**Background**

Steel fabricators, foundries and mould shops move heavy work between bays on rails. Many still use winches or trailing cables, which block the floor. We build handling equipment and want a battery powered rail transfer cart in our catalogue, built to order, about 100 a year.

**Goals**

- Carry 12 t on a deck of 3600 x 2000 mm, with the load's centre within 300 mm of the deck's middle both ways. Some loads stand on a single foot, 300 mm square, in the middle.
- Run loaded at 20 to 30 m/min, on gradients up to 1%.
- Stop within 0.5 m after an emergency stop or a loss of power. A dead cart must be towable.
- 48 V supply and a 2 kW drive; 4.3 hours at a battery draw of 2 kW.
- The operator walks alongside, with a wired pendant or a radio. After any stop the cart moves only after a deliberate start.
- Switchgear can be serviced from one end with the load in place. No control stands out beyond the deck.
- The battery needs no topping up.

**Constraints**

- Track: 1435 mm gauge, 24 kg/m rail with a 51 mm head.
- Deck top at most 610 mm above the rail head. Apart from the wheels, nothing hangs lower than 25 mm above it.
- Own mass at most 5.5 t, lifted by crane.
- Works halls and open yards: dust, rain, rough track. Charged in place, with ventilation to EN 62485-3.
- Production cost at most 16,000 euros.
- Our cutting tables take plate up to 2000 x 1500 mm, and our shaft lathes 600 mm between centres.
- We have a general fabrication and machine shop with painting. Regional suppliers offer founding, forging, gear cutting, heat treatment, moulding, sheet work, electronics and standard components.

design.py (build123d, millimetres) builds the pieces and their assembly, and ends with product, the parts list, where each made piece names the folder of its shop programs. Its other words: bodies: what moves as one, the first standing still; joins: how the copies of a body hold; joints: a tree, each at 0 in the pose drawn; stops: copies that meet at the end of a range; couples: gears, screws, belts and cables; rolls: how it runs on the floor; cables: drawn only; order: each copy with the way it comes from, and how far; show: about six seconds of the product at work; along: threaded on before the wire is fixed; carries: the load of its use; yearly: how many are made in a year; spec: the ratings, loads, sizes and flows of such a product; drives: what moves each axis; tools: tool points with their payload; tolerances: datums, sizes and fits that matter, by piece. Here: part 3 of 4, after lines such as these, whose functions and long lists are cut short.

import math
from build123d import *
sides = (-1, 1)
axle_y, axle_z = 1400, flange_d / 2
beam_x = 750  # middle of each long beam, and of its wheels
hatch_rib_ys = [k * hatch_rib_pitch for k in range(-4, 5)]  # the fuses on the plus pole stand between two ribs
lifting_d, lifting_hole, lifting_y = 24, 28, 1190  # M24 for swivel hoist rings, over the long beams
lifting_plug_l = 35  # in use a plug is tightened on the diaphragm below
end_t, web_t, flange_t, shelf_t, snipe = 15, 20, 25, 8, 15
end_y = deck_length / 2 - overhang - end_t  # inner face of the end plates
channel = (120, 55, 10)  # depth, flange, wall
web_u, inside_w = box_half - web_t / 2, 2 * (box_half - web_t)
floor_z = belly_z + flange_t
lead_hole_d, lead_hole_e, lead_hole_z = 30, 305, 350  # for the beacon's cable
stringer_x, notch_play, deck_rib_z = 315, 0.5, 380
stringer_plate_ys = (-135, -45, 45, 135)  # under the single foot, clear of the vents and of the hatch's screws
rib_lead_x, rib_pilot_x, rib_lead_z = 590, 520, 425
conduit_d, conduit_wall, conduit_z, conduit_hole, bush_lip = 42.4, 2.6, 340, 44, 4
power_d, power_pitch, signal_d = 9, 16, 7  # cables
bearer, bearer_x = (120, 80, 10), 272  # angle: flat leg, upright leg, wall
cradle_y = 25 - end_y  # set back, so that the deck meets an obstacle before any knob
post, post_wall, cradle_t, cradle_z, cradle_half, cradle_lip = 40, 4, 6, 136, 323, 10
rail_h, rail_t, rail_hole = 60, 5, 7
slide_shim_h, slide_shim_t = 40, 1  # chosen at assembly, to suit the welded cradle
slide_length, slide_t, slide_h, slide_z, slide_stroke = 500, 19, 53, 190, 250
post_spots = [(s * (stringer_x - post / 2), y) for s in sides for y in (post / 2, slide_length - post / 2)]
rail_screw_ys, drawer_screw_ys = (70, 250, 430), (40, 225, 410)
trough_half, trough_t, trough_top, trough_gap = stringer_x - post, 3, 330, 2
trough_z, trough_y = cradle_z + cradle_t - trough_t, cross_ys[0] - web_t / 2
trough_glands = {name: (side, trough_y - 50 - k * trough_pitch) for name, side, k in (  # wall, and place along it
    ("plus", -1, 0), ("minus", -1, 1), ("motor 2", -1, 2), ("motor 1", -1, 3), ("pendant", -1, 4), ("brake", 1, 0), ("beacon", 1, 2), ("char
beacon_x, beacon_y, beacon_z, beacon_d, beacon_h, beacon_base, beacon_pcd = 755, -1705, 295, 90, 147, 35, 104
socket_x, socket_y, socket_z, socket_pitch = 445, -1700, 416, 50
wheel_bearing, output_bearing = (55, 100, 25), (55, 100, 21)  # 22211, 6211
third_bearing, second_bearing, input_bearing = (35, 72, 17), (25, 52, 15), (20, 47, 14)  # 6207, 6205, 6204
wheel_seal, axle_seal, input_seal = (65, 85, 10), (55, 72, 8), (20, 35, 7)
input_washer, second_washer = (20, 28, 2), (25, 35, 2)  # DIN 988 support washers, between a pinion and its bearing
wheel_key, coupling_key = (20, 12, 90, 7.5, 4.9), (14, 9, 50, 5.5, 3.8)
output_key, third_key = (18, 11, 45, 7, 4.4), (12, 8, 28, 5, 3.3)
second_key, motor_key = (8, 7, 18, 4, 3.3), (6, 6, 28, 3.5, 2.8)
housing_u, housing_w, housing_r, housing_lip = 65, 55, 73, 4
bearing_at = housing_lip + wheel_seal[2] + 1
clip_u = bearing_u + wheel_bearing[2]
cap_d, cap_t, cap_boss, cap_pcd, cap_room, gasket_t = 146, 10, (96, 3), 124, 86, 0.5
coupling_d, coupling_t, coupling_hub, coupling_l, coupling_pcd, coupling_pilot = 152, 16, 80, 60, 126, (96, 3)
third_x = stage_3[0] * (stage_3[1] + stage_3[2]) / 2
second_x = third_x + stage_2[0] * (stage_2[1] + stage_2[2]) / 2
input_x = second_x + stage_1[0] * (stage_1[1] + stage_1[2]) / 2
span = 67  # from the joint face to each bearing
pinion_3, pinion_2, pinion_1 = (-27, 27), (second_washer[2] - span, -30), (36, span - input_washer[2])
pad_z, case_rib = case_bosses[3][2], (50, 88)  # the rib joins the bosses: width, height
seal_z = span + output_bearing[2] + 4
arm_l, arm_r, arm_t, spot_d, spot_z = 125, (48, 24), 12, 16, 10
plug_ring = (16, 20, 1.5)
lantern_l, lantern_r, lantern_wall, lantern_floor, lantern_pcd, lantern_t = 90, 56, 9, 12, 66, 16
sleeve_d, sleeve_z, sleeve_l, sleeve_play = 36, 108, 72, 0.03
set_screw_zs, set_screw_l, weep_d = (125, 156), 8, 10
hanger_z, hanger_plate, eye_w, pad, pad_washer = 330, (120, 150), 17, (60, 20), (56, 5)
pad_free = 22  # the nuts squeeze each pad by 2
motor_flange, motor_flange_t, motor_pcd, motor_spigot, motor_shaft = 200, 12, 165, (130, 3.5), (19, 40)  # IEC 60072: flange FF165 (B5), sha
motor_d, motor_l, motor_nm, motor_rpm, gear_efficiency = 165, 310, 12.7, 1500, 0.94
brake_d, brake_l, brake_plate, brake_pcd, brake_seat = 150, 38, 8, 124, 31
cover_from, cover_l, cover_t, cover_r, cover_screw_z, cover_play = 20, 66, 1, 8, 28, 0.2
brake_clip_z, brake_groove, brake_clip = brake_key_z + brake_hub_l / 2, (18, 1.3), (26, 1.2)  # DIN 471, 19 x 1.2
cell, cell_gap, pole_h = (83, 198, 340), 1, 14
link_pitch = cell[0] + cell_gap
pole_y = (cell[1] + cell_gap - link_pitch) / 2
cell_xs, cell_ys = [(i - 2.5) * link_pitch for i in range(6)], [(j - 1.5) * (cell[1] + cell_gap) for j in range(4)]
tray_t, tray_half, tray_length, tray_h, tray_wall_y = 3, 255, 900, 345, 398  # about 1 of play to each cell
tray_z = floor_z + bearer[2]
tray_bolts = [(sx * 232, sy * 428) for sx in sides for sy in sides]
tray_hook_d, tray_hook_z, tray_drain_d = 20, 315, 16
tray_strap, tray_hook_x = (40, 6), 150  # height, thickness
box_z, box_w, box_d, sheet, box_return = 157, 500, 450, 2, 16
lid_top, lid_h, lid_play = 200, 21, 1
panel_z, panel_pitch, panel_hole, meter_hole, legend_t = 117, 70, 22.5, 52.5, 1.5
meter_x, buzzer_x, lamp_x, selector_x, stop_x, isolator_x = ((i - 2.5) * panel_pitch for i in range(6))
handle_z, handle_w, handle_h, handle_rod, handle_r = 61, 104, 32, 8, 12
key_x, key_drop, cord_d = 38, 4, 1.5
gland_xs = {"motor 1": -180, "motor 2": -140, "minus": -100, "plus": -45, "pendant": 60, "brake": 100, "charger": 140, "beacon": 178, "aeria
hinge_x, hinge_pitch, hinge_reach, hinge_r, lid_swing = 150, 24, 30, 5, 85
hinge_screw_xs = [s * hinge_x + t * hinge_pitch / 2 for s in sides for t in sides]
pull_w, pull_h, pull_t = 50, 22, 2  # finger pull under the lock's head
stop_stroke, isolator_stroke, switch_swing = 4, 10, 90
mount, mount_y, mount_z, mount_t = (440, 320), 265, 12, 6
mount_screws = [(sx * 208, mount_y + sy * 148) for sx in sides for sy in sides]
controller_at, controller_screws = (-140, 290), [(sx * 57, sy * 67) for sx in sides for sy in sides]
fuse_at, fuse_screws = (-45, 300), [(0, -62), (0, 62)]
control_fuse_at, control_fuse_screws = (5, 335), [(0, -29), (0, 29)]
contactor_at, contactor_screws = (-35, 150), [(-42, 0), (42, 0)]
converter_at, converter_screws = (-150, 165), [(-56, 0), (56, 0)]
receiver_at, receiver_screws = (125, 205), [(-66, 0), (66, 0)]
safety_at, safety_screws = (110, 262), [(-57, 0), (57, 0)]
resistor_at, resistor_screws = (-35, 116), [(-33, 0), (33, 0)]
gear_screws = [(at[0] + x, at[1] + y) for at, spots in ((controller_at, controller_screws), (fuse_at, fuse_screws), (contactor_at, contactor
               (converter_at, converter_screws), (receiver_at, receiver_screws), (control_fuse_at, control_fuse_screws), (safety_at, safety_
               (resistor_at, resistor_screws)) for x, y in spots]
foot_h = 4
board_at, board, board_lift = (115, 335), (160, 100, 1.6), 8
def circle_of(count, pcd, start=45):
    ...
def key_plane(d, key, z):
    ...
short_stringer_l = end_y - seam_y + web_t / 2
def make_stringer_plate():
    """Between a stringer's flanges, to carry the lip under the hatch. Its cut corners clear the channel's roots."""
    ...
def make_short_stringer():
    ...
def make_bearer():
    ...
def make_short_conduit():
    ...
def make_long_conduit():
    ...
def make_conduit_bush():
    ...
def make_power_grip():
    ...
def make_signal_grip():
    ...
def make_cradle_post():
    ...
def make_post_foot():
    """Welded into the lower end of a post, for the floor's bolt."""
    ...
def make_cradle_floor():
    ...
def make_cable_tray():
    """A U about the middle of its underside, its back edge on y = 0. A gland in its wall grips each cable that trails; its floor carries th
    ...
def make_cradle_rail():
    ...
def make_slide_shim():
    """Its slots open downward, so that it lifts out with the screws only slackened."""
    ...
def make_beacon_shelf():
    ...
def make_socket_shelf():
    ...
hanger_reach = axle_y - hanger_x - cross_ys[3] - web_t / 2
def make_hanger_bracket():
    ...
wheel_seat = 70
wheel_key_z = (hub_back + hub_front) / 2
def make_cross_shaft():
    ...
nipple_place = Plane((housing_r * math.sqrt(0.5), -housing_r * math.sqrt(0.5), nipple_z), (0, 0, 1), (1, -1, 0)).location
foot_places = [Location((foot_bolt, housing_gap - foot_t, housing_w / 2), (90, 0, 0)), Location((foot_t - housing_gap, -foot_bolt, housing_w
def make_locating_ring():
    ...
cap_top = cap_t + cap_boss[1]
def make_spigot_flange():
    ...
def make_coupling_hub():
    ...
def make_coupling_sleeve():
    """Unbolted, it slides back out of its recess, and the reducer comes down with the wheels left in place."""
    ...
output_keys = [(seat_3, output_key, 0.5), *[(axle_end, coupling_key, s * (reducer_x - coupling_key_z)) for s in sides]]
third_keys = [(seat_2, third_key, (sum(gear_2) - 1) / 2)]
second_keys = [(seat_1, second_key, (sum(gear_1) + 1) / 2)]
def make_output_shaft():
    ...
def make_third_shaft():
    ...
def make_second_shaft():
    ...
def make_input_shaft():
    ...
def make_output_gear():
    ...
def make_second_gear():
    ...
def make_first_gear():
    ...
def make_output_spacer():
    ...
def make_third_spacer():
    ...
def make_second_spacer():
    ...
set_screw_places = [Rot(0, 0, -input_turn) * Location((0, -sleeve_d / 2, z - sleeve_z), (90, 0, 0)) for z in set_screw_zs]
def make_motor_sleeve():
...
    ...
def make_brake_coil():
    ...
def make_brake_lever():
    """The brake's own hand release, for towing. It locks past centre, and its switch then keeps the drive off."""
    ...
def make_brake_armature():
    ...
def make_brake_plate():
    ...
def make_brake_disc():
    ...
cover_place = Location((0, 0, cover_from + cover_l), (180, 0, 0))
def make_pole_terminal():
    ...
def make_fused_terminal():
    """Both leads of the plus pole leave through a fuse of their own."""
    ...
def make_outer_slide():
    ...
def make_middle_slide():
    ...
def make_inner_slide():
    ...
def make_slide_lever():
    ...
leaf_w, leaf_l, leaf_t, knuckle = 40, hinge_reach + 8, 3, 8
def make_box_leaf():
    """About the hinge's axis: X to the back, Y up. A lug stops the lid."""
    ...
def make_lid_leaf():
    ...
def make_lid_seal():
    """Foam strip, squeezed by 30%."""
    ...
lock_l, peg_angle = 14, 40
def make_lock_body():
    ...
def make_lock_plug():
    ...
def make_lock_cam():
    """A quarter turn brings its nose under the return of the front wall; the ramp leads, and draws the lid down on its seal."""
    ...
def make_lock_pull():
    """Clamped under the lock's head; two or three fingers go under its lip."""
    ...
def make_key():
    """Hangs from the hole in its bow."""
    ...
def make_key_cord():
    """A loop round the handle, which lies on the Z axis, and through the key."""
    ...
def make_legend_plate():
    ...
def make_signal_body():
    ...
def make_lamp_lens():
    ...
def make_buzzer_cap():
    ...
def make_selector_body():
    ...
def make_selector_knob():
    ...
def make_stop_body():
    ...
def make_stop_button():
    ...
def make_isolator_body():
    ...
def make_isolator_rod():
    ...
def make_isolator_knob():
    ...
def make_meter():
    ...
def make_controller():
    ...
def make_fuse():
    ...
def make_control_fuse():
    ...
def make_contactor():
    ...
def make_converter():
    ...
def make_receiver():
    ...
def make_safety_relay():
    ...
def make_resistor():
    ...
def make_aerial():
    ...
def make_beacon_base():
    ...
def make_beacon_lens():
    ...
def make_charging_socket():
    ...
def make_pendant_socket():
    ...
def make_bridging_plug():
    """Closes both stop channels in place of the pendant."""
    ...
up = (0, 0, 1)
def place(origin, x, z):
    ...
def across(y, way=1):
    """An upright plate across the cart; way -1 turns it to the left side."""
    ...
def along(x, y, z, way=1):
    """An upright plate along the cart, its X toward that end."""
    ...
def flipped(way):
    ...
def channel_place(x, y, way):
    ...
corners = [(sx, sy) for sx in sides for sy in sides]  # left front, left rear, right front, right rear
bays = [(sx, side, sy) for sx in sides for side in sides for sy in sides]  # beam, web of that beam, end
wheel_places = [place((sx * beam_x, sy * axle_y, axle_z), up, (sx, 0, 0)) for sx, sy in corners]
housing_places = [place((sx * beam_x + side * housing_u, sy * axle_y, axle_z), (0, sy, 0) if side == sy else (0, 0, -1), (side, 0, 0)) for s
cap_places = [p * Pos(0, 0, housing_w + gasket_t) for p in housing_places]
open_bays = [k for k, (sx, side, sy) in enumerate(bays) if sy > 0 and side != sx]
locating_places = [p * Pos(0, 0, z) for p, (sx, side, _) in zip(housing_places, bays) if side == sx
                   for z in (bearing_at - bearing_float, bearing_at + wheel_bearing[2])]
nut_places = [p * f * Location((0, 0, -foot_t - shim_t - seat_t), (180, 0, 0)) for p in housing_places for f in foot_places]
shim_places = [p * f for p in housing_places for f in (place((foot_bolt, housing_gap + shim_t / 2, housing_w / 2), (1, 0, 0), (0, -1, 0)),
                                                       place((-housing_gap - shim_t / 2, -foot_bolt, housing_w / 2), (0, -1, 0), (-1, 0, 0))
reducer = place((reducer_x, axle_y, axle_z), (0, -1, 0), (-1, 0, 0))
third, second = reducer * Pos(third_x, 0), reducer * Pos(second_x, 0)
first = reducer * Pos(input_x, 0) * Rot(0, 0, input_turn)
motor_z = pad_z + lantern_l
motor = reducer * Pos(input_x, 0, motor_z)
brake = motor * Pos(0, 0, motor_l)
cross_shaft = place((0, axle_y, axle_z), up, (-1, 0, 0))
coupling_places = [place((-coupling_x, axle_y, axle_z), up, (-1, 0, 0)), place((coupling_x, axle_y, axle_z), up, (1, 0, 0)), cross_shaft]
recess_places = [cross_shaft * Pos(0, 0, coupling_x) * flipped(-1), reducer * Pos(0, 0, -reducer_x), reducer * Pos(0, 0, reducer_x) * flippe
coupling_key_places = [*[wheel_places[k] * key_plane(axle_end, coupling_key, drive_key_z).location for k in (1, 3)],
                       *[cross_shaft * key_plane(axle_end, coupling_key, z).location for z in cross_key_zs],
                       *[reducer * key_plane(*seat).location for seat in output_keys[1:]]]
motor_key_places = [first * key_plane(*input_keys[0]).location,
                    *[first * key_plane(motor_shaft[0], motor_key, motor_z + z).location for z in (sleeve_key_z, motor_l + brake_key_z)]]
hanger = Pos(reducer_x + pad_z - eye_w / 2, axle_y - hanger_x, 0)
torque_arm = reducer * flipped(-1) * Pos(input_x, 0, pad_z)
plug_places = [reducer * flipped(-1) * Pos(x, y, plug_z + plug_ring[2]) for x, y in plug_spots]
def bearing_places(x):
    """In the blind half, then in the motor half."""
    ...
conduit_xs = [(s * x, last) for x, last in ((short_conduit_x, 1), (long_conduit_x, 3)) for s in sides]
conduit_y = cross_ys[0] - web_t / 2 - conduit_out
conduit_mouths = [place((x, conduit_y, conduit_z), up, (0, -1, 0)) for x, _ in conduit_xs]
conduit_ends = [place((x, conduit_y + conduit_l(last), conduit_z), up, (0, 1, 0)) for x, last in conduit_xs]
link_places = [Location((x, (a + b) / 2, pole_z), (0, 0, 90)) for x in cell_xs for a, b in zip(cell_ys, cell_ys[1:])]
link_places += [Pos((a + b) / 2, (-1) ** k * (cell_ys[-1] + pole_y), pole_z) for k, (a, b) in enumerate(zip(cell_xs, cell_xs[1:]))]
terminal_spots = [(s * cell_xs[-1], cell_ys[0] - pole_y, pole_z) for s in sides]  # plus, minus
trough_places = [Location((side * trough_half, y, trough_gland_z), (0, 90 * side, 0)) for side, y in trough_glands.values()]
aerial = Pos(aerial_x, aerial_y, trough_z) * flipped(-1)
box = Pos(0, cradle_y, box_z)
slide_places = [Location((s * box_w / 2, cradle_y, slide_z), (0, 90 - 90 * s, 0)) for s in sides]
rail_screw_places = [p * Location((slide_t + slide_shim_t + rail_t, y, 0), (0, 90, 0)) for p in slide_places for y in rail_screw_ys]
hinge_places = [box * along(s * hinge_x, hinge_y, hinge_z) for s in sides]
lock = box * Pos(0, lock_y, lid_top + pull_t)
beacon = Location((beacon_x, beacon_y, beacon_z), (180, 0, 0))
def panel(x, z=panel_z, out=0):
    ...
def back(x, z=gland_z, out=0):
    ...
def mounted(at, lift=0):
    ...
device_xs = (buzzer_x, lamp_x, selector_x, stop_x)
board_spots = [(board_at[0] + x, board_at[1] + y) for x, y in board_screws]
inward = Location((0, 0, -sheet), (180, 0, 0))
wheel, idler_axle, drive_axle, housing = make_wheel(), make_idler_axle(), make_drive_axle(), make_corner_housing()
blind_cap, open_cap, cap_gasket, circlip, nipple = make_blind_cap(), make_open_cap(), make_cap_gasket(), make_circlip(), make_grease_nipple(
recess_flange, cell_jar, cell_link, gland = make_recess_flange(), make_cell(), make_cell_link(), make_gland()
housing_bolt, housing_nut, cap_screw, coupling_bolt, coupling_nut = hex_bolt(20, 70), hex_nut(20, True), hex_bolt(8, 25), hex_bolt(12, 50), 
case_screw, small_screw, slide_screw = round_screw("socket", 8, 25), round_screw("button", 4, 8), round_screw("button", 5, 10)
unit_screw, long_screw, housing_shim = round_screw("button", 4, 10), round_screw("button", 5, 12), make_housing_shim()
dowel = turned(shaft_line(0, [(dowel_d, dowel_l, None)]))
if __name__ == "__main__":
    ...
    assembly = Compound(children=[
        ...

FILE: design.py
        *[across(y, s) * make_stringer_plate() for s in sides for y in stringer_plate_ys],  # Stringer plate
        *[channel_place(channel[1] / 2, s * (end_y - short_stringer_l / 2), 1) * make_short_stringer() for s in sides],  # Short stringer
        *[place((s * bearer_x, 0, floor_z), (-s, 0, 0), (0, s, 0)) * make_bearer() for s in sides],  # Bearer
        *[Pos(x, cradle_y + y, cradle_z + cradle_t) * make_cradle_post() for x, y in post_spots],  # Cradle post
        *[Pos(x, cradle_y + y, cradle_z + cradle_t) * make_post_foot() for x, y in post_spots],  # Post foot
        Pos(0, cradle_y, cradle_z + cradle_t / 2) * make_cradle_floor(),  # Cradle floor-1
        *[Pos(x, cradle_y + y, cradle_z) * flipped(-1) * hex_bolt(8, 20) for x, y in post_spots],  # Floor bolt
        *[along(s * (stringer_x - post - rail_t / 2), cradle_y, slide_z) * make_cradle_rail() for s in sides],  # Cradle rail
        Pos(0, trough_y, trough_z) * make_cable_tray(),  # Cable tray-1
        Pos(beam_x, -end_y, beacon_z + shelf_t / 2) * make_beacon_shelf(),  # Beacon shelf-1
        *[Pos(s * socket_x, -end_y, socket_z - shelf_t / 2) * make_socket_shelf() for s in sides],  # Socket shelf
        hanger * Pos(0, -hanger_reach, hanger_z + web_t / 2) * make_hanger_bracket(),  # Hanger bracket-1
        *[place((x, conduit_y, conduit_z), up, (0, 1, 0)) * make_short_conduit() for x, _ in conduit_xs[:2]],  # Short conduit
        *[place((x, conduit_y, conduit_z), up, (0, 1, 0)) * make_long_conduit() for x, _ in conduit_xs[2:]],  # Long conduit
        *[p * make_conduit_bush() for p in conduit_ends],  # Conduit bush
        *[p * make_power_grip() for p in conduit_mouths[:3]],  # Power grip
        conduit_mouths[3] * make_signal_grip(),  # Signal grip-1
        along(beam_x - web_u, -axle_y - lead_hole_e, lead_hole_z) * grommet(20),  # Grommet-1
        across(-axle_y) * Pos(socket_x, rib_lead_z) * grommet(20),  # Grommet-2
        *[across(-axle_y) * Pos(x, rib_lead_z) * grommet(signal_d) for x in (-socket_x, rib_pilot_x, rib_lead_x)],  # Grip grommet

        *[p * wheel for p in wheel_places],  # Wheel
        *[p * idler_axle for p in wheel_places[::2]],  # Idler axle
        *[p * drive_axle for p in wheel_places[1::2]],  # Drive axle
        *[p * key_plane(wheel_seat, wheel_key, wheel_key_z).location * parallel_key(wheel_key) for p in wheel_places],  # Wheel key
        *[p * housing for p in housing_places],  # Corner housing
        *[p * Pos(0, 0, housing_lip) * lip_seal(wheel_seal) for p in housing_places],  # Wheel seal
        *[p * Pos(0, 0, bearing_at) * inner_ring(wheel_bearing) for p in housing_places],  # Wheel bearing inner ring
        *[p * Pos(0, 0, bearing_at) * outer_ring(wheel_bearing) for p in housing_places],  # Wheel bearing outer ring
        *[p * Pos(0, 0, clip_u - housing_u) * circlip for p in housing_places],  # Circlip
        *[p * make_locating_ring() for p in locating_places],  # Locating ring
        *[p * Pos(0, 0, housing_w) * cap_gasket for p in housing_places],  # Cap gasket
        *[p * blind_cap for k, p in enumerate(cap_places) if k not in open_bays],  # Blind cap
        *[cap_places[k] * open_cap for k in open_bays],  # Open cap
        *[p * Pos(x, y, cap_t) * cap_screw for p in cap_places for x, y in circle_of(4, cap_pcd, 0)],  # Cap screw
        *[p * nipple_place * nipple for p in housing_places],  # Grease nipple
        *[p * housing_shim for p in shim_places],  # Housing shim
        *[p * f * housing_bolt for p in housing_places for f in foot_places],  # Housing bolt
        *[p * ring(21, 37, 3) for p in nut_places],  # Housing washer
        *[p * Pos(0, 0, 3) * housing_nut for p in nut_places],  # Housing nut
        *[cap_places[k] * Pos(0, 0, cap_top - 3) * flipped(-1) * lip_seal(axle_seal) for k in open_bays],  # Axle seal
        *[reducer * flipped(s) * Pos(0, 0, seal_z + axle_seal[2]) * flipped(-1) * lip_seal(axle_seal) for s in sides],  # Axle seal
        cross_shaft * make_cross_shaft(),  # Cross shaft-1
        *[p * make_coupling_hub() for p in coupling_places[:2]],  # Coupling hub
        *[p * make_coupling_sleeve() for p in coupling_places[:2]],  # Coupling sleeve
        coupling_places[2] * make_spigot_flange(),  # Spigot flange-1
        *[p * recess_flange for p in recess_places],  # Recess flange
        *[p * parallel_key(coupling_key) for p in coupling_key_places],  # Coupling key
        *[p * Pos(x, y, coupling_t) * coupling_bolt for p in coupling_places for x, y in circle_of(4, coupling_pcd)],  # Coupling bolt
        *[p * Pos(x, y, -coupling_t) * flipped(-1) * coupling_nut for p in coupling_places for x, y in circle_of(4, coupling_pcd)],  # Coupling nut

        reducer * flipped(-1) * make_blind_half(),  # Blind case half-1
        reducer * make_motor_half(),  # Motor case half-1
        *[reducer * Pos(x, y, spot_z) * case_screw for x, y in case_screws],  # Case screw
        *[reducer * Pos(x, y, -dowel_l / 2) * dowel for x, y in case_dowels],  # Case dowel
        *[torque_arm * Pos(x, y, -dowel_l / 2) * dowel for x, y in arm_dowels],  # Case dowel
        *[p * Pos(0, 0, -plug_ring[2]) * ring(*plug_ring) for p in plug_places],  # Sealing ring
        plug_places[0] * make_drain_plug(),  # Drain plug-1
        plug_places[1] * make_breather(),  # Breather-1
        plug_places[2] * make_sight_glass(),  # Sight glass-1
        reducer * make_output_shaft(),  # Output shaft-1
        reducer * make_output_gear(),  # Output gear-1
        reducer * key_plane(*output_keys[0]).location * parallel_key(output_key),  # Output key-1
        reducer * make_output_spacer(),  # Output spacer-1
        third * make_third_shaft(),  # Third shaft-1
        third * make_second_gear(),  # Second gear-1
        third * key_plane(*third_keys[0]).location * parallel_key(third_key),  # Third key-1
        third * make_third_spacer(),  # Third spacer-1
        second * make_second_shaft(),  # Second shaft-1
        second * make_first_gear(),  # First gear-1
        second * key_plane(*second_keys[0]).location * parallel_key(second_key),  # Second key-1
        second * make_second_spacer(),  # Second spacer-1
        second * Pos(0, 0, -span) * support_washer(second_washer),  # Second washer-1
        first * make_input_shaft(),  # Input shaft-1
        first * Pos(0, 0, pinion_1[1]) * support_washer(input_washer),  # Input washer-1
        *[p * inner_ring(output_bearing) for p in bearing_places(0)],  # Output bearing inner ring
        *[p * outer_ring(output_bearing) for p in bearing_places(0)],  # Output bearing outer ring
        *[p * inner_ring(third_bearing) for p in bearing_places(third_x)],  # Third bearing inner ring
        *[p * outer_ring(third_bearing) for p in bearing_places(third_x)],  # Third bearing outer ring
        *[p * inner_ring(second_bearing) for p in bearing_places(second_x)],  # Second bearing inner ring
        *[p * outer_ring(second_bearing) for p in bearing_places(second_x)],  # Second bearing outer ring
        *[p * inner_ring(input_bearing) for p in bearing_places(input_x)],  # Input bearing inner ring
        *[p * outer_ring(input_bearing) for p in bearing_places(input_x)],  # Input bearing outer ring
        reducer * Pos(input_x, 0, pad_z) * make_lantern(),  # Lantern-1
        *[reducer * Pos(x, y, pad_z + lantern_floor) * case_screw for x, y in pad_screws],  # Lantern screw
        reducer * Pos(input_x, 0, pad_z + lantern_floor - 1) * flipped(-1) * lip_seal(input_seal),  # Input seal-1
        first * Pos(0, 0, sleeve_z) * make_motor_sleeve(),  # Motor sleeve-1
        *[first * Pos(0, 0, sleeve_z) * p * Pos(0, 0, set_screw_l - (sleeve_d - motor_shaft[0]) / 2) * set_screw(6, set_screw_l, 3) for p in set_screw_places],  # Set screw
        *[p * parallel_key(motor_key) for p in motor_key_places],  # Motor key
        motor * make_motor(),  # Motor-1
        first * Pos(0, 0, motor_z) * make_armature(),  # Motor rotor-1
        *[motor * Pos(x, y, motor_flange_t) * ring(10.5, 20, 2) for x, y in circle_of(4, motor_pcd)],  # Motor washer
        *[motor * Pos(x, y, motor_flange_t + 2) * hex_bolt(10, 30) for x, y in circle_of(4, motor_pcd)],  # Motor screw
        brake * make_brake_coil(),  # Brake coil-1
        brake * release_place * make_brake_lever(),  # Brake lever-1
        brake * Pos(0, 0, brake_l) * make_brake_armature(),  # Brake armature-1
        first * Pos(0, 0, motor_z + motor_l) * make_brake_disc(),  # Brake disc-1
        first * Pos(0, 0, motor_z + motor_l + brake_clip_z) * make_brake_clip(),  # Brake clip-1
        brake * Pos(0, 0, brake_l + 2 * brake_plate) * make_brake_plate(),  # Brake plate-1
        *[brake * Pos(x, y, brake_l + 3 * brake_plate) * hex_nut(8, True) for x, y in brake_studs],  # Brake nut
        *[brake * Pos(x, y, brake_seat) * round_screw("socket", 6, 45) for x, y in brake_screws],  # Brake screw
        brake * cover_place * make_brake_cover(),  # Brake cover-1
        *[brake * cover_place * p * small_screw for p in cover_screw_places],  # Cover screw
        hanger * Pos(0, 0, axle_z) * make_eye_bolt(),  # Hanger-1
        torque_arm * make_torque_arm(),  # Torque arm-1
        *[torque_arm * Pos(x, y, arm_t) * case_screw for x, y in circle_of(4, lantern_pcd)],  # Arm screw
        torque_arm * Pos(arm_l, 0, arm_t) * hex_bolt(16, 55),  # Hanger bolt-1
        torque_arm * Pos(arm_l, 0, -eye_w) * flipped(-1) * hex_nut(16, True),  # Hanger nut-1
        *[hanger * Pos(0, 0, hanger_z + web_t / 2) * flipped(s) * Pos(0, 0, web_t / 2 + pad[1] + pad_washer[1]) * hex_nut(16, True) for s in sides],  # Hanger nut
        *[hanger * Pos(0, 0, hanger_z + web_t / 2) * flipped(s) * Pos(0, 0, web_t / 2) * ring(16.5, pad[0], pad_free) for s in sides],  # Hanger pad
        *[hanger * Pos(0, 0, hanger_z + web_t / 2) * flipped(s) * Pos(0, 0, web_t / 2 + pad[1]) * ring(17.5, *pad_washer) for s in sides],  # Hanger washer

        Pos(0, 0, tray_z) * make_battery_tray(),  # Battery tray-1
        *[across(s * (tray_wall_y + tray_t / 2)) * Pos(0, tray_z) * make_tray_wall() for s in sides],  # Tray wall
        *[across(s * (tray_length - tray_strap[1]) / 2) * Pos(0, tray_z + tray_hook_z) * make_tray_strap() for s in sides],  # Tray strap
        *[Pos(x, y, tray_z + tray_t) * hex_bolt(10, 16) for x, y in tray_bolts],  # Tray bolt
        *[Pos(x, y, tray_z + tray_t) * cell_jar for x in cell_xs for y in cell_ys],  # Cell
        *[p * cell_link for p in link_places],  # Cell link
        Pos(terminal_spots[0]) * make_fused_terminal(),  # Plus terminal-1
        Pos(terminal_spots[1]) * make_pole_terminal(),  # Minus terminal-1

        box * make_box_body(),  # Box body-1

        *[box * along(s * box_w / 2, box_d / 2, 0, -s) * make_box_side() for s in sides],  # Box side
        box * make_box_lid(),  # Box lid-1
        box * Pos(0, box_d / 2, lid_top - sheet) * make_lid_seal(),  # Lid seal-1
        *[p * make_box_leaf() for p in hinge_places],  # Hinge box leaf
        *[p * make_lid_leaf() for p in hinge_places],  # Hinge lid leaf
        *[back(x, hinge_z - hinge_reach) * inward * make_clinch_nut() for x in hinge_screw_xs],  # Clinch nut
        *[box * Pos(x, hinge_y - hinge_reach, lid_top) * inward * make_clinch_nut() for x in hinge_screw_xs],  # Clinch nut
        *[back(x, hinge_z - hinge_reach, leaf_t) * small_screw for x in hinge_screw_xs],  # Hinge screw
        *[box * Pos(x, hinge_y - hinge_reach, lid_top + leaf_t) * small_screw for x in hinge_screw_xs],  # Hinge screw
        lock * make_lock_body(),  # Lock body-1
        lock * make_lock_plug(),  # Lock plug-1
        lock * Pos(0, 0, -pull_t) * make_lock_pull(),  # Lock pull-1
        lock * Pos(0, 0, -pull_t) * inward * thin_nut(22, 19, 4),  # Lock nut-1
        lock * Rot(0, 0, -switch_swing) * make_lock_cam(),  # Lock cam-1
        lock * Pos(0, 0, -lock_l - 3.1) * flipped(-1) * small_screw,  # Lock screw-1
        panel(key_x, key_drop, handle_h) * make_key(),  # Key-1
        box * along(key_x, -handle_h, handle_z) * make_key_cord(),  # Key cord-1
        *[p * make_outer_slide() for p in slide_places],  # Outer slide
        *[p * make_middle_slide() for p in slide_places],  # Middle slide
        *[p * make_inner_slide() for p in slide_places],  # Inner slide
        slide_places[0] * make_slide_lever(),  # Slide lever-1
        *[along(s * (box_w / 2 + slide_t + slide_shim_t / 2), cradle_y, slide_z) * make_slide_shim() for s in sides],  # Slide shim
        *[p * ring(5.3, 10, 1) for p in rail_screw_places],  # Rail washer
        *[p * Pos(0, 0, 1) * long_screw for p in rail_screw_places],  # Rail screw
        *[p * Location((-sheet, y, 0), (0, -90, 0)) * slide_screw for p in slide_places for y in drawer_screw_ys],  # Drawer screw
        panel(0, handle_z) * make_handle(),  # Handle-1
        *[panel(s * handle_w / 2, handle_z) * inward * slide_screw for s in sides],  # Handle screw
        panel(meter_x) * make_meter(),  # Meter-1
        panel(meter_x) * inward * ring(52, 62, 8),  # Meter nut-1
        *[panel(x) * make_legend_plate() for x in device_xs],  # Legend plate
        *[panel(x) * inward * thin_nut(27, 22, 6) for x in device_xs],  # Panel nut
        panel(isolator_x) * thin_nut(27, 22, 6),  # Panel nut-5
        panel(buzzer_x) * make_signal_body(),  # Buzzer-1
        panel(buzzer_x) * make_buzzer_cap(),  # Buzzer cap-1
        panel(lamp_x) * make_signal_body(),  # Power lamp-1
        panel(lamp_x) * make_lamp_lens(),  # Lamp lens-1
        panel(selector_x) * make_selector_body(),  # Selector-1
        panel(selector_x) * make_selector_knob(),  # Selector knob-1
        panel(stop_x) * make_stop_body(),  # Emergency stop-1
        panel(stop_x) * make_stop_button(),  # Stop button-1
        panel(isolator_x) * make_isolator_body(),  # Isolator-1
        panel(isolator_x) * make_isolator_rod(),  # Isolator rod-1
        panel(isolator_x) * make_isolator_knob(),  # Isolator knob-1
        *[back(x) * gland for x in gland_xs.values()],  # Gland
        *[p * gland for p in trough_places],  # Gland
        aerial * make_aerial(),  # Aerial-1
        *[back(x) * inward * thin_nut(22, 16, 5) for x in gland_xs.values()],  # Gland nut
        *[p * Pos(0, 0, -trough_t) * flipped(-1) * thin_nut(22, 16, 5) for p in (*trough_places, aerial)],  # Gland nut
        *[box * Pos(x, y) * ring(5, 7.1, mount_z) for x, y in mount_screws],  # Standoff
        box * Pos(0, 0, mount_z + mount_t / 2) * make_mounting_plate(),  # Mounting plate-1
        *[mounted(at) * long_screw for at in mount_screws],  # Plate screw
        mounted(controller_at) * make_controller(),  # Motor controller-1
        mounted(fuse_at) * make_fuse(),  # Main fuse-1
        mounted(control_fuse_at) * make_control_fuse(),  # Control fuse-1
        mounted(contactor_at) * make_contactor(),  # Contactor-1
        mounted(converter_at) * make_converter(),  # Converter-1
        mounted(receiver_at) * make_receiver(),  # Radio receiver-1
        mounted(safety_at) * make_safety_relay(),  # Safety relay-1
        mounted(resistor_at) * make_resistor(),  # Precharge resistor-1
        *[mounted(at, foot_h) * unit_screw for at in gear_screws],  # Unit screw
        *[mounted(at) * make_board_spacer() for at in board_spots],  # Board spacer
        mounted(board_at, board_lift) * make_relay_board(),  # Relay board-1
        *[mounted(at, board_lift + board[2]) * round_screw("pan", 3, 6) for at in board_spots],  # Board screw

        beacon * make_beacon_base(),  # Beacon-1
        beacon * make_beacon_lens(),  # Beacon lens-1
        *[beacon * Pos(x, y, foot_h) * round_screw("button", 4, 12) for x, y in circle_of(3, beacon_pcd, -90)],  # Beacon screw
        Pos(-socket_x, socket_y, socket_z) * make_pendant_socket(),  # Pendant socket-1
        Pos(-socket_x, socket_y, socket_z) * make_bridging_plug(),  # Bridging plug-1
        Pos(socket_x, socket_y, socket_z) * make_charging_socket(),  # Charging socket-1
        *[Pos(sx * socket_x + s * socket_pitch / 2, socket_y, socket_z - shelf_t) * flipped(-1) * round_screw("socket", 6, 20) for sx, s in corners],  # Socket screw
    ])


# ---- The product

def c(name, *numbers):
    """Names of copies."""
    return [f"{name}-{k}" for k in numbers]


def n(name, count, start=1):
    return c(name, *range(start, start + count))


def join(kind, ones, others):
    """Joins each of ones to the other of its rank, or to the only one."""
    return [[a, b, kind] for a, b in zip(ones, others * len(ones) if len(others) == 1 else others)]


def put(copies, way=None, travel=None):
    return {"put": copies, "from": list(way), "travel": travel} if way else {"put": copies}


def led(copies, *moves):
    """A step of several straight moves, from its place outward."""
    return {"put": copies, "path": [list(move) for move in moves]}


def group(name, steps):
    return {"group": name, "steps": steps}


def made(name, material, finish, **more):
    return {name: {"folder": name.lower().replace(" ", "_"), "material": material, "finish": finish, **more}}


def bought(name, what, finish=None, material=None, grams=None, **more):
    facts = {"bought": what, "finish": finish, "material": material, "grams": grams, **more}
    return {name: {key: value for key, value in facts.items() if value is not None}}


def thread(male, d, pitch, start, end):
    return {"male": male, "d": d, "pitch": pitch, "from": list(start), "to": list(end)}


def on_axis(male, d, pitch, z0, z1, spots=((0, 0),)):
    return [thread(male, d, pitch, (x, y, z0), (x, y, z1)) for x, y in spots]


def point(location, *at):
    return [round(v, 2) for v in (location * Pos(*at)).position]


down, left, right, front, rear = (0, 0, -1), (-1, 0, 0), (1, 0, 0), (0, -1, 0), (0, 1, 0)
yellow, grey, black, blue, red = "#d9a400 paint", "#b4b7ba paint", "#1c1c1e paint", "#2b5f8e paint", "#d2202a plastic"
s235, s355, c45, alloy, case_steel = "mild steel S235", "structural steel S355", "steel C45", "alloy steel 42CrMo4", "case-hardening steel 16MnCr5"
motor_name = "DC motor 48 V 2 kW 1500 rpm, permanent magnet, flange FF165, with thermal switch and rear shaft"
brake_name = "spring-applied disc brake 20 N m, 24 V 30 W, with locking hand release and its switch"
coupling_name = "half gear coupling, crowned teeth, greased and sealed, bore 50, flange 152, 2500 N m, 1 degree, 3 mm end float"
pendant_name = "pendant socket, 10 poles, 24 V, with latching bridging plug"
slide_name = "locking telescopic slide 53 x 19 x 500, full extension, 100 kg"
hinge_name, lock_name = "torque hinge 40 mm, 5 N m, with stop", "cam lock 19 mm"
meter_name, beacon_name = "battery meter 48 V, 52 mm", "LED warning beacon 24 V 3 W, red"
buzzer_name, lamp_name = "panel buzzer 22 mm, 24 V 0.5 W", "pilot lamp 22 mm, LED 24 V 0.5 W"
selector_name = "selector switch 22 mm, two positions with detent, two change-over and two break contacts, 24 V 3 A"
stop_name = "emergency stop switch 22 mm, latching, two normally closed contacts, 24 V 3 A"
isolator_name = "battery disconnect switch 48 V 125 A, push-pull with detent"
barrel = on_axis(True, 22, 1, legend_t, -16)
socket_threads = on_axis(False, 6, 1, 0, 14, [(s * socket_pitch / 2, 0) for s in sides])

pieces = {}
for name in ("Deck end", "Deck side", "End plate", "Diaphragm", "Right seat", "Left seat", "Gusset", "Short gusset",
             "Cross beam", "Cross flange", "Deck rib", "Bay bracket", "Side channel", "Stringer", "Short stringer", "Bearer", "Cradle post", "Post foot",
             "Cradle floor", "Cradle rail", "Cable tray", "Beacon shelf", "Socket shelf", "Hanger bracket", "Short conduit", "Long conduit",
             "Stringer plate", "Towing eye"):
    pieces |= made(name, s235, yellow)
for name in ("Web end", "Web middle", "Top flange", "Bottom flange", "Flange fork", "Hatch", "Hatch rib"):
    pieces |= made(name, s355, yellow)
for name in ("Output gear", "Second gear", "First gear", "Third shaft", "Second shaft", "Input shaft"):
    pieces |= made(name, case_steel, "steel")
for name in ("Idler axle", "Drive axle", "Cross shaft", "Output shaft"):
    pieces |= made(name, alloy, "blackened steel")
for name in ("Spigot flange", "Recess flange", "Motor sleeve"):
    pieces |= made(name, c45, "blackened steel")
for name in ("Output spacer", "Third spacer", "Second spacer"):
    pieces |= made(name, c45, "steel")
for name in ("Blind case half", "Motor case half", "Lantern"):
    pieces |= made(name, "cast iron", blue)
for name in ("Box body", "Box side", "Box lid"):
    pieces |= made(name, "steel DC01", grey)
for name, what, grams in (("Wheel", "spherical roller bearing 22211 E, 55 x 100 x 25", 840), ("Output", "ball bearing 6211, 55 x 100 x 21", 610),
                          ("Third", "ball bearing 6207, 35 x 72 x 17", 290)):
    pieces |= bought(f"{name} bearing inner ring", what, "steel", "steel", round(0.3 * grams)) | bought(f"{name} bearing outer ring", what, "steel", "steel", round(0.7 * grams))
for name, what in (("Second", "BEARING 6205"), ("Input", "BEARING 6204")):
    pieces |= bought(f"{name} bearing inner ring", what) | bought(f"{name} bearing outer ring", what)
for name, key in (("Wheel", wheel_key), ("Coupling", coupling_key), ("Output", output_key), ("Third", third_key), ("Second", second_key), ("Motor", motor_key)):
    pieces |= bought(f"{name} key", "parallel key DIN 6885 A {} x {} x {}".format(*key), "steel", "steel")
for name, size in (("Wheel", wheel_seal), ("Axle", axle_seal), ("Input", input_seal)):
    pieces |= bought(f"{name} seal", "radial shaft lip seal DIN 3760 {} x {} x {} NBR".format(*size), "black rubber", "rubber NBR")
for name, size in (("Second", second_washer), ("Input", input_washer)):
    pieces |= bought(f"{name} washer", "support washer DIN 988 {} x {} x {}".format(*size), "steel", "steel")
for what, names in {"ISO10642 M8x20": ["Hatch screw"], "ISO4017 M8x25": ["Cap screw"], "ISO4017 M20x70": ["Housing bolt"], "ISO7089 M20": ["Housing washer"],
                    "ISO7040 M20": ["Housing nut"], "ISO4017 M12x50": ["Coupling bolt"], "ISO7040 M12": ["Coupling nut"], "ISO2338 8x24": ["Case dowel"],
                    "ISO4762 M8x25": ["Case screw", "Lantern screw", "Arm screw"], "ISO4017 M10x30": ["Motor screw"],
                    "ISO7089 M10": ["Motor washer"], "ISO4026 M6x8": ["Set screw"], "ISO7040 M8": ["Brake nut"],
                    "ISO4762 M6x45": ["Brake screw"], "ISO4017 M16x55": ["Hanger bolt"], "ISO7040 M16": ["Hanger nut"], "ISO4017 M10x16": ["Tray bolt"],
                    "ISO7380 M4x8": ["Cover screw", "Hinge screw", "Lock screw"], "ISO7380 M4x12": ["Beacon screw"], "CLINCH M4": ["Clinch nut"],
                    "ISO7380 M5x10": ["Drawer screw", "Handle screw"], "ISO7380 M5x12": ["Rail screw", "Plate screw"], "ISO7089 M5": ["Rail washer"],
                    "ISO7380 M4x10": ["Unit screw"], "GLAND M16": ["Gland"], "STANDOFF M5x12": ["Standoff"],
                    "ISO4017 M8x20": ["Floor bolt"], "ISO4026 M12x12": ["Hatch plug"], "ISO7045 M3x6": ["Board screw"], "ISO4762 M6x20": ["Socket screw"]}.items():
    for name in names:
        pieces |= bought(name, what, "blackened steel" if name.startswith(("Housing", "Cap")) else None)
pieces |= {
    **made("Wheel", alloy, "#6a5a2a paint", inside="#4a1c1c paint"),
    **made("Corner housing", "ductile iron", black), **made("Blind cap", c45, black), **made("Open cap", c45, black),
    **made("Cap gasket", "card", "grey card"), **made("Brake cover", "steel DC01", blue), **made("Torque arm", s235, blue),
    **made("Battery tray", s235, black), **made("Tray wall", s235, black), **made("Tray strap", s235, black),
    **made("Housing shim", "galvanised steel DX51D", "zinc steel"), **made("Slide shim", "galvanised steel DX51D", "zinc steel"),
    **made("Locating ring", "galvanised steel DX51D", "zinc steel"),
    **made("Mounting plate", "aluminium 5052-H32", "aluminium"), **made("Handle", "stainless steel 304", "stainless steel"),
    **made("Relay board", "FR4", "green"),
    **bought("Lifting plug", "set screw ISO 4026 M24 x 35", "zinc steel", "steel", threads=on_axis(True, lifting_d, 3, 0, -lifting_plug_l)),
    **bought("Coupling hub", coupling_name, "blackened steel", "steel", 1000), **bought("Coupling sleeve", coupling_name, "blackened steel", "steel", 2300),
    **bought("Conduit bush", "push-in end bush for 1 1/4 inch pipe", "black rubber", "rubber EPDM"),
    **bought("Power grip", "push-in strain relief for 1 1/4 inch pipe, two cables of 9 mm", "black rubber", "rubber EPDM"),
    **bought("Signal grip", "push-in strain relief for 1 1/4 inch pipe, one cable of 7 mm", "black rubber", "rubber EPDM"),
    **bought("Grip grommet", "strain-relief grommet 30 x 7 for a 20 mm wall", "black rubber", "rubber EPDM"),
    **bought("Grommet", "cable grommet 30 x 20 for a 20 mm wall", "black rubber", "rubber EPDM"),
    **bought("Circlip", "circlip DIN 471 55 x 2", "blackened steel", "spring steel", flexible=True),
    **bought("Brake clip", "circlip DIN 471 19 x 1.2", "blackened steel", "spring steel", flexible=True),
    **bought("Grease nipple", "grease nipple DIN 71412 M6", "zinc steel", "steel", threads=on_axis(True, 6, 1, 0, -6)),
    **bought("Drain plug", "screw plug DIN 908 M16 x 1.5", "zinc steel", "steel", threads=on_axis(True, 16, 1.5, 0, -12)),
    **bought("Breather", "filler and breather plug M16 x 1.5", "brass", "brass", threads=on_axis(True, 16, 1.5, 0, -12)),
    **bought("Sight glass", "oil sight glass M16 x 1.5", "aluminium", "aluminium", threads=on_axis(True, 16, 1.5, 0, -10)),
    **bought("Sealing ring", "sealing ring DIN 7603 16 x 20 x 1.5", "copper", "copper"),
    **bought("Hanger", "eye bolt DIN 444 LB M16 x 240", "zinc steel", "steel", threads=on_axis(True, 16, 2, eye_bolt_l, 90)),
    **bought("Hanger pad", "rubber buffer ring 60 x 16.5 x 22", "black rubber", "rubber NR"),
    **bought("Hanger washer", "washer DIN 440 M16", "zinc steel", "steel"),
    **bought("Motor", motor_name, blue, "steel", 29000, threads=on_axis(False, 6, 1, motor_l, motor_l - 18, brake_screws)),
    **bought("Motor rotor", motor_name, "copper", "steel", 11000),
    **bought("Brake coil", brake_name, "zinc steel", "steel", 3800, threads=[
        *on_axis(True, 8, 1.25, brake_l + 3 * brake_plate + 14, brake_l + 2 * brake_plate, brake_studs),
        *[thread(False, 4, 0.7, point(cover_place * p, 0, 0, -cover_t - cover_play), point(cover_place * p, 0, 0, -10)) for p in cover_screw_places]]),
    **bought("Brake armature", brake_name, "blackened steel", "steel", 850), **bought("Brake plate", brake_name, "zinc steel", "steel", 750),
    **bought("Brake disc", brake_name, "#4a4038 plastic", "steel", 400), **bought("Brake lever", brake_name, "zinc steel", "steel", 450),
    **bought("Cell", "valve-regulated gel lead-acid traction cell 4 PzV, 2 V 240 Ah", "#c8c8c4 plastic", "PP", 15400,
             threads=on_axis(False, 10, 1.5, cell[2] + pole_h, cell[2] + pole_h - 18, [(0, s * pole_y) for s in sides])),
    **bought("Cell link", "flexible cell connector 25 mm2 with captive M10 bolts", "black plastic", "copper", 90,
             threads=on_axis(True, 10, 1.5, 0, -14, [(s * link_pitch / 2, 0) for s in sides])),
    **bought("Plus terminal", "twin terminal fuse block with M10 bolt and cover, sealed fuses 125 A and 60 A, 80 V", red, "copper", 190, threads=on_axis(True, 10, 1.5, 0, -14)),
    **bought("Minus terminal", "battery end terminal with M10 bolt, blue", "#2060c0 plastic", "copper", 60, threads=on_axis(True, 10, 1.5, 0, -14)),
    **bought("Lid seal", "self-adhesive soft foam strip 6 x 5", "black rubber", "foam"),
    **bought("Hinge box leaf", hinge_name, black, "zinc", 40), **bought("Hinge lid leaf", hinge_name, black, "zinc", 30),
    **bought("Lock body", lock_name, black, "zinc", 22, threads=on_axis(True, 19, 1, 0, -lock_l)),
    **bought("Lock plug", lock_name, "chrome", "brass", 16, threads=on_axis(False, 4, 0.7, -lock_l - 2.9, -7)),
    **bought("Lock nut", "lock nut M19 x 1", "zinc steel", "steel", threads=on_axis(False, 19, 1, 0, 4)),
    **bought("Lock pull", "finger pull for a cam lock", black, "steel"),
    **bought("Lock cam", "ramped cam 30 mm for a cam lock", "zinc steel", "steel"), **bought("Key", "key of the cam lock", "chrome", "brass"),
    **bought("Key cord", "nylon cord 1.5 mm", "white plastic", "PA6", flexible=True),
    **bought("Outer slide", slide_name, "zinc steel", "steel", 650, threads=[thread(False, 5, 0.8, (slide_t, y, 0), (slide_t - 6, y, 0)) for y in rail_screw_ys]),
    **bought("Middle slide", slide_name, "zinc steel", "steel", 550),
    **bought("Inner slide", slide_name, "zinc steel", "steel", 400, threads=[thread(False, 5, 0.8, (0, y, 0), (9, y, 0)) for y in drawer_screw_ys]),
    **bought("Slide lever", slide_name, "#2a6fd6 plastic", "PA6", 8),
    **bought("Meter", meter_name, "black plastic", "ABS", 90, threads=on_axis(True, 52, 1.5, 0, -20)),
    **bought("Meter nut", "ring nut M52 x 1.5", "black plastic", "PA6", threads=on_axis(False, 52, 1.5, 0, 8)),
    **bought("Legend plate", "legend plate for a 22 mm device", "#38388c plastic", "ABS"),
    **bought("Panel nut", "panel nut M22 x 1", "black plastic", "PA6", threads=on_axis(False, 22, 1, 0, 6)),
    **bought("Buzzer", buzzer_name, "black plastic", "PA6", 20, threads=barrel), **bought("Buzzer cap", buzzer_name, "#5a2226 plastic", "PC", 3),
    **bought("Power lamp", lamp_name, "black plastic", "PA6", 18, threads=barrel), **bought("Lamp lens", lamp_name, "#ff2a1a plastic", "PC", 3),
    **bought("Selector", selector_name, "black plastic", "PA6", 30, threads=barrel), **bought("Selector knob", selector_name, "black plastic", "PA6", 6),
    **bought("Emergency stop", stop_name, "black plastic", "PA6", 35, threads=barrel), **bought("Stop button", stop_name, red, "PA6", 14),
    **bought("Isolator", isolator_name, "black plastic", "PA6", 380, threads=on_axis(True, 22, 1, 8, -sheet)),
    **bought("Isolator rod", isolator_name, "steel", "steel", 25, threads=on_axis(True, 8, 1.25, 34, 22)),
    **bought("Isolator knob", "mushroom knob 56 mm, M8", red, "PA6", 40, threads=on_axis(False, 8, 1.25, 22, 36)),
    **bought("Aerial", "stub aerial 433 MHz, M16", "black rubber", "PA6", 25, threads=on_axis(True, 16, 1.5, 0, -8)),
    **bought("Gland nut", "gland lock nut M16 x 1.5", "grey plastic", "PA6", threads=on_axis(False, 16, 1.5, 0, 5)),
    **bought("Motor controller", "four-quadrant DC motor controller 48 V, 60 A rated, 100 A peak, with key input, speed input 0 to 10 V, ready and brake contacts",
             "black plastic", "aluminium", 1300),
    **bought("Main fuse", "fuse ANL 100 A 80 V in its holder", "#3a3a3a plastic", "PA6", 180),
    **bought("Control fuse", "blade fuse 5 A 80 V in its holder", "#3a3a3a plastic", "PA6", 25),
    **bought("Contactor", "DC contactor 48 V 100 A with mirror contact, coil 24 V 10 W", "#303030 plastic", "steel", 400),
    **bought("Precharge resistor", "aluminium-housed resistor 100 ohm 50 W", "aluminium", "aluminium", 35),
    **bought("Safety relay", "safety relay 24 V 2 W, two channels, monitored start, two force-guided make contacts 6 A", "#e0c020 plastic", "PA6", 190),
    **bought("Converter", "DC-DC converter 48 V to 24 V 120 W", "aluminium", "aluminium", 420),
    **bought("Radio receiver", "radio remote receiver 433 MHz, 24 V 3 W, with two stop contacts, start, direction and speed outputs; sold with its hand transmitter",
             "#e0b020 plastic", "ABS", 300),
    **bought("Board spacer", "hexagon spacer M3 x 8, male and female", "brass", "brass", threads=on_axis(True, 3, 0.5, 0, -mount_t) + on_axis(False, 3, 0.5, board_lift, 2)),
    **bought("Beacon", beacon_name, "black plastic", "ABS", 220), **bought("Beacon lens", beacon_name, "#c8202c plastic", "PC", 120),
    **bought("Pendant socket", pendant_name, "black plastic", "PA6", 200, threads=socket_threads), **bought("Bridging plug", pendant_name, "black plastic", "PA6", 70),
    **bought("Charging socket", "battery charging socket DIN 43589, 48 V 80 A, with a pilot switch that the plug opens", "#d8401e plastic", "PA6", 260, threads=socket_threads),
}

# The frame is MIG welded. Deck, webs and bottom flanges are first butt welded flat, from both sides, and dressed flush; fillet welds elsewhere.
joins, order = [], []
for b, sx in enumerate(sides):
    inner, outer = (1, 0) if sx < 0 else (0, 1)
    flange, forks, top, diaphragms = c("Bottom flange", b + 1), n("Flange fork", 2, 2 * b + 1), c("Top flange", b + 1), n("Diaphragm", 5, 5 * b + 1)
    middles, ends = [c("Web middle", 2 * b + w + 1) for w in (0, 1)], [n("Web end", 2, 4 * b + 2 * w + 1) for w in (0, 1)]
    seats = [c("Right seat", 2 * b + 1) + c("Left seat", 2 * b + 2), c("Left seat", 2 * b + 1) + c("Right seat", 2 * b + 2)]
    gussets, shorts = n("Gusset", 5, 5 * b + 1), n("Short gusset", 4, 4 * b + 1)
    joins += join("weld", forks, flange) + join("weld", diaphragms, [forks[0], *flange * 3, forks[1]])
    joins += join("weld", diaphragms, [ends[0][0], *middles[0] * 3, ends[0][1]])
    for w in (0, 1):
        joins += join("weld", middles[w], flange) + join("weld", ends[w], middles[w]) + join("weld", ends[w], forks) + join("weld", seats[w], ends[w])
        joins += join("weld", seats[w], forks) + join("weld", ends[w] + middles[w], top) + join("weld", n("End plate", 2), ends[w])
        joins += join("weld", n("End plate", 2), seats[w])
    joins += join("weld", gussets, [ends[outer][0], *middles[outer] * 3, ends[outer][1]]) + join("weld", gussets, [forks[0], *flange * 3, forks[1]])
    joins += join("weld", shorts, sorted(ends[outer] * 2)) + join("weld", shorts, [seats[outer][k // 2] for k in range(4)])
    joins += join("weld", gussets + shorts + n("End plate", 2), c("Side channel", b + 1))
    joins += join("weld", n("Cross beam", 4), [ends[inner][0], *middles[inner] * 2, ends[inner][1]]) + join("weld", n("Cross flange", 3, 2), flange)
    joins += join("weld", c("Cross flange", 1), forks[:1]) + join("weld", n("Deck rib", 2), ends[inner]) + join("weld", c("Bay bracket", b + 1), middles[inner])
    joins += join("weld", n("Cross beam", 4) + n("Deck rib", 2) + n("End plate", 2) + c("Bay bracket", b + 1), c("Stringer", b + 1))
    joins += join("weld", n("Stringer plate", 4, 4 * b + 1), c("Stringer", b + 1))
    joins += join("weld", n("Cross flange", 2, 2), c("Bearer", b + 1)) + join("weld", n("Cradle post", 2, 2 * b + 1), c("Stringer", b + 1))
    joins += join("weld", n("Cradle post", 2, 2 * b + 1), c("Cradle rail", b + 1)) + join("weld", n("Deck end", 2), c("Deck side", b + 1))
    for member in c("Side channel", b + 1) + c("Stringer", b + 1):
        joins += join("weld", n("Deck end", 2) + c("Deck side", b + 1), [member])
    joins += join("weld", n("Deck end", 2), ends[inner]) + join("weld", c("Deck side", b + 1), middles[inner])
    steps = [put(flange), put(forks, up, 40), put(diaphragms, up, 40)]
    for w, way in enumerate((left, right)):
        steps += [group(f"web {2 * b + w + 1}", [put(middles[w]), put(ends[w], way, 60)]), put([f"@web {2 * b + w + 1}"], way, 60), put(seats[w], way, 100)]
    steps += [put(c("Beacon shelf", 1), front, 150)] * b + [put(top, up, 40), put(gussets + shorts, (sx, 0, 0), 60)]
    order += [group(f"beam {b + 1}", steps), *[group(f"post {k}", [put(c("Cradle post", k)), put(c("Post foot", k), down, 20)]) for k in (2 * b + 1, 2 * b + 2)],
              group(f"cradle {b + 1}", [put(c("Cradle rail", b + 1)), *[put([f"@post {k}"], (sx, 0, 0), 20) for k in (2 * b + 1, 2 * b + 2)]])]
joins += join("weld", n("Cross beam", 4), n("Cross flange", 4)) + join("weld", n("Deck end", 2), n("End plate", 2))
joins += join("weld", n("Cross beam", 2) + c("Deck rib", 1) + c("End plate", 1), c("Short stringer", 1))
joins += join("weld", n("Cross beam", 2, 3) + c("Deck rib", 2) + c("End plate", 2), c("Short stringer", 2))
joins += join("weld", n("Post foot", 4), n("Cradle post", 4)) + join("weld", c("Cable tray", 1), c("Cross beam", 1)) + join("weld", c("Web end", 5, 7), c("Beacon shelf", 1))
joins += join("weld", n("Towing eye", 2), n("End plate", 2))
joins += join("weld", n("Socket shelf", 2), c("End plate", 1)) + join("weld", c("Hanger bracket", 1), c("Cross beam", 4))
joins += join("weld", n("Hatch rib", len(hatch_rib_ys)), c("Hatch", 1)) + join("weld", n("Tray wall", 2) + n("Tray strap", 2), c("Battery tray", 1)) + join("weld", n("Box side", 2), c("Box body", 1))
conduits = n("Short conduit", 2) + n("Long conduit", 2)
mouths = n("Power grip", 3) + c("Signal grip", 1)
joins += join("press", n("Conduit bush", 4) + mouths, conduits * 2) + join("weld", conduits * 2, c("Cross beam", 1, 1, 1, 1, 2, 2, 4, 4))
joins += join("snap", n("Grommet", 2) + n("Grip grommet", 3), c("Web end", 5) + c("Deck rib", 1, 1, 1, 1))
order += [
    put(["@beam 1"]), put(["@beam 2"], right, 100), put(n("Cross flange", 4), down, 40), put(n("Cross beam", 4) + n("Deck rib", 2) + n("Bay bracket", 2), up, 460),
    put(n("Bearer", 2) + c("Hanger bracket", 1), up, 460), put(n("Stringer", 2) + n("Short stringer", 2), up, 140),
    put(n("Stringer plate", 4), right, 60), put(n("Stringer plate", 4, 5), left, 60), put(conduits, front, 2700),
    put(c("Side channel", 1), left, 80), put(c("Side channel", 2), right, 80),
    put(c("Cable tray", 1), front, 800), put(["@cradle 1"], down, 400), put(["@cradle 2"], down, 400),
    group("front plate", [put(c("End plate", 1)), put(n("Socket shelf", 2) + c("Towing eye", 1), rear, 20)]), put(["@front plate"], front, 170),
    group("rear plate", [put(c("End plate", 2)), put(c("Towing eye", 2), front, 20)]), put(["@rear plate"], rear, 30),
    group("deck", [put(c("Deck end", 1)), put(n("Deck side", 2), up, 30), put(c("Deck end", 2), up, 30)]), put(["@deck"], up, 30),
    put(n("Lifting plug", 4), up, 45), put(c("Cradle floor", 1), down, 150), put(n("Floor bolt", 4), down, 30),
    *[led(c(name, len(gland_xs) + k + 1), (reach * side, 0, 0), (0, -900, 0)) for name, reach in (("Gland", 60), ("Gland nut", -30))
      for k, (side, _) in enumerate(trough_glands.values())],
    put(c("Aerial", 1), down, 30), led(c("Gland nut", len(gland_xs) + len(trough_glands) + 1), (0, 0, 30), (0, -900, 0)),
    led(mouths, (0, -100, 0), (0, 0, -400)), led(n("Conduit bush", 4), (0, 100, 0), (0, 0, -400)),
    led(c("Grommet", 1), (-80, 0, 0), (0, 0, -400)), led(c("Grommet", 2) + n("Grip grommet", 3), (0, 60, 0), (0, 0, -450))]

# Each wheel is built up with its two housings. The outer bearing locates the axle, and the inner one floats.
axles = ["Idler axle-1", "Drive axle-1", "Idler axle-2", "Drive axle-2"]
caps = [f"Open cap-{open_bays.index(k) + 1}" if k in open_bays else f"Blind cap-{k + 1 - sum(j < k for j in open_bays)}" for k in range(8)]
wheel_bays = [[k for k, (bx, _, by) in enumerate(bays) if (bx, by) == corner] for corner in corners]
turning = []
for w, (sx, sy) in enumerate(corners):
    axle, numbers = axles[w:w + 1], [k + 1 for k in wheel_bays[w]]
    turning.append(axle + c("Wheel", w + 1) + c("Wheel key", w + 1) + c("Wheel bearing inner ring", *numbers) + c("Circlip", *numbers))
    joins += join("press", turning[-1][1:5], axle) + join("snap", c("Circlip", *numbers), axle)
    steps = [put(axle), put(c("Wheel key", w + 1), up, 20), put(c("Wheel", w + 1), (sx, 0, 0), 180)]
    for k, way in zip(numbers, (left, right)):
        reach = 220 if k - 1 in open_bays else 70
        rings = [[put(c("Locating ring", 2 * w + j), way, reach)] * (way[0] == sx) for j in (1, 2)]
        steps += [group(f"housing {k}", [put(c("Corner housing", k)), put(c("Wheel seal", k), way, 60), put(c("Grease nipple", k), (0, sy, -1), 10)]),
                  put([f"@housing {k}"], way, reach), *rings[0], put(c("Wheel bearing inner ring", k) + c("Wheel bearing outer ring", k), way, reach),
                  put(c("Circlip", k), way, reach), *rings[1], put(c("Cap gasket", k), way, reach)]
        if k - 1 in open_bays:
            seal = c("Axle seal", open_bays.index(k - 1) + 1)
            joins += join("press", seal, [caps[k - 1]])
            steps += [group(f"cap {k}", [put([caps[k - 1]]), put(seal, (sx, 0, 0), 40)]), put([f"@cap {k}"], way, reach)]
        else:
            steps += [put([caps[k - 1]], way, 30)]
        steps += [put(n("Cap screw", 4, 4 * k - 3), way, 30)]
    if sy > 0:
        steps += [put(c("Coupling key", w // 2 + 1), up, 20), put(c("Coupling hub", w // 2 + 1) + c("Coupling sleeve", w // 2 + 1), (-sx, 0, 0), 70)]
    order.append(group(f"wheel {w + 1}", steps))
joins += join("press", n("Wheel seal", 8), n("Corner housing", 8))

# Reducer, motor and drive axle. Gears, bearings and coupling hubs go on their shafts warm; the four shafts then slide into the case in mesh.
# The case joint and the lantern's pad take liquid sealant.
# Every screw without a locking nut takes medium thread locker.
halves, shafts = ["Blind case half-1", "Motor case half-1"], ("Output", "Third", "Second", "Input")
coupled = ["Drive axle-1", "Drive axle-2", "Cross shaft-1", "Cross shaft-1", "Output shaft-1", "Output shaft-1"]
joins += join("press", n("Coupling key", 6), coupled) + join("press", n("Coupling hub", 2) + c("Spigot flange", 1) + n("Recess flange", 3), coupled)
joins += join("press", n("Axle seal", 2, 3), halves) + join("press", n("Case dowel", 4), halves[:1]) + join("press", c("Input seal", 1), c("Lantern", 1))
for name in shafts:
    joins += join("press", n(f"{name} bearing inner ring", 2), c(f"{name} shaft", 1))
joins += join("press", ["Output gear-1", "Second gear-1", "First gear-1"], [f"{name} shaft-1" for name in shafts])
joins += join("press", ["Output key-1", "Third key-1", "Second key-1", "Motor key-1"], [f"{name} shaft-1" for name in shafts])
joins += join("press", c("Motor key", 2, 3), c("Motor rotor", 1)) + join("snap", c("Brake clip", 1), c("Motor rotor", 1))


def bearing(name, k):
    return c(f"{name} bearing inner ring", k) + c(f"{name} bearing outer ring", k)


def geared(name, wheel_name=None, way=None, washer_way=None):
    """A shaft of the reducer with all that it carries."""
    steps = [put(c(f"{name} shaft", 1))]
    if wheel_name:
        steps += [put(c(f"{name} key", 1), front, 20), put(c(wheel_name, 1), way, 270), put(c(f"{name} spacer", 1), way, 220)]
    if washer_way:
        steps += [put(c(f"{name} washer", 1), washer_way, 90)]
    return group(name, steps + [put(bearing(name, 1), right, 180), put(bearing(name, 2), left, 180)])


key_way = Plane(motor_key_places[0]).z_dir
brake_parts = ["Brake coil-1", "Brake armature-1", "Brake disc-1", "Brake plate-1", "Brake lever-1"]
order += [
    geared("Output", "Output gear", right), geared("Third", "Second gear", right), geared("Second", "First gear", left, right), geared("Input", washer_way=left),
    group("gear set", [put(["@Output"]), *[put([f"@{name}"], front, 60) for name in shafts[1:]]]),
    group("drive", [
        put(halves[:1]), put(n("Case dowel", 2), left, 20), put(["@gear set"], left, 330),
        put(halves[1:], left, 250), put(n("Case screw", len(case_screws)), left, 30), put(c("Axle seal", 3), right, 160), put(c("Axle seal", 4), left, 160),
        put(n("Sealing ring", 3), right, 20), put(["Drain plug-1", "Breather-1", "Sight glass-1"], right, 20),
        put(c("Lantern", 1), left, 70), put(c("Input seal", 1), left, 100), put(n("Lantern screw", 4), left, 110),
        led(c("Motor key", 1), 8 * key_way, (-90, 0, 0)), put(c("Motor sleeve", 1), left, 90),
        group("motor", [put(["Motor-1", "Motor rotor-1"]), put(c("Motor key", 2, 3), key_way, 10), put(brake_parts, left, 70), put(c("Brake clip", 1), left, 30),
                        put(n("Brake nut", 3), left, 20), put(n("Brake screw", 3), left, 90), put(c("Brake cover", 1), left, 70),
                        *[put(c("Cover screw", k + 1), Plane(brake * cover_place * p).z_dir, 10) for k, p in enumerate(cover_screw_places)]]),
        put(["@motor"], left, 50), put(n("Set screw", 2), down, 110),
        *[led(c(name, k + 1), (-reach, 0, 0), Vector(point(motor, x, y)) - motor.position) for k, (x, y) in enumerate(circle_of(4, motor_pcd))
          for name, reach in (("Motor washer", 4), ("Motor screw", 32))],
        put(n("Case dowel", 2, 3), right, 20), put(c("Torque arm", 1), right, 20), put(n("Arm screw", 4), right, 30),
        put(c("Hanger", 1), up, 50), put(c("Hanger bolt", 1), right, 70), put(c("Hanger nut", 1), left, 30),
        put(c("Hanger nut", 2), up, 130), put(c("Hanger washer", 1), up, 120), put(c("Hanger pad", 1), up, 110),
        put(c("Coupling key", 5, 6), front, 20), put(c("Recess flange", 2), right, 70), put(c("Recess flange", 3), left, 70),
        group("cross shaft", [put(c("Cross shaft", 1)), put(c("Coupling key", 3, 4), up, 20), put(c("Spigot flange", 1), right, 70), put(c("Recess flange", 1), left, 70)]),
        put(["@cross shaft"], left, 20), put(["@wheel 2"], left, 20), put(["@wheel 4"], right, 20),
        *[led(c(name, 4 * k + j + 1), Plane(p).z_dir * reach, Vector(point(p, x, y)) * 6 - p.position * 6 + Vector(0, 340, 0))
          for name, reach in (("Coupling bolt", 60), ("Coupling nut", -25)) for k, p in enumerate(coupling_places) for j, (x, y) in enumerate(circle_of(4, coupling_pcd))]]),
    put(["@drive"], down, 400), put(["@wheel 1"], down, 320), put(["@wheel 3"], down, 320),
    *[led([name], (0, 0, lift), (0, 80, 0), (0, 0, 340 - top - lift), (0, 900, 0)) for name, lift, top in
      (("Hanger pad-2", 62, 360), ("Hanger washer-2", 45, 372), ("Hanger nut-3", 40, 385))]]
for k, spot in enumerate(nut_places):
    way, (_, aside, end) = Plane(spot).z_dir, bays[k // 2]
    out = [(120 * aside, 0, 0), (0, 0, -400)] if way.Z > 0.5 else [(0, 0, -150)]
    order += [led(c("Housing shim", k + 1), (100 * aside, 0, 0), (0, 600 * end, 0) if way.Z > 0.5 else (0, 0, -300)), put(c("Housing bolt", k + 1), -way, 75),
              led(c("Housing washer", k + 1), 35 * way, *out), led(c("Housing nut", k + 1), 32 * way, *out)]

# Control box, battery and what hangs on the frame
slides = [c("Outer slide", k) + c("Middle slide", k) + c("Inner slide", k) for k in (1, 2)]
lift_out = (0, 0, 220)
devices = [["Buzzer-1", "Buzzer cap-1"], ["Power lamp-1", "Lamp lens-1"], ["Selector-1", "Selector knob-1"], ["Emergency stop-1", "Stop button-1"]]
units = ["Motor controller-1", "Main fuse-1", "Control fuse-1", "Contactor-1", "Converter-1", "Radio receiver-1", "Safety relay-1", "Precharge resistor-1"]
box_glands, box_nuts = n("Gland", len(gland_xs)), n("Gland nut", len(gland_xs))
joins += join("press", n("Standoff", 4) + n("Clinch nut", 4), c("Box body", 1)) + join("press", n("Clinch nut", 4, 5), c("Box lid", 1))
# Cap and lenses come screwed onto their units
joins += join("press", ["Buzzer cap-1", "Lamp lens-1", "Beacon lens-1"], ["Buzzer-1", "Power lamp-1", "Beacon-1"])
joins += [["Key cord-1", "Handle-1", "tie"], ["Key cord-1", "Key-1", "linked"]]
joins += join("glue", c("Lid seal", 1), c("Box lid", 1))
joins += join("rests", n("Cell", 24), c("Battery tray", 1))
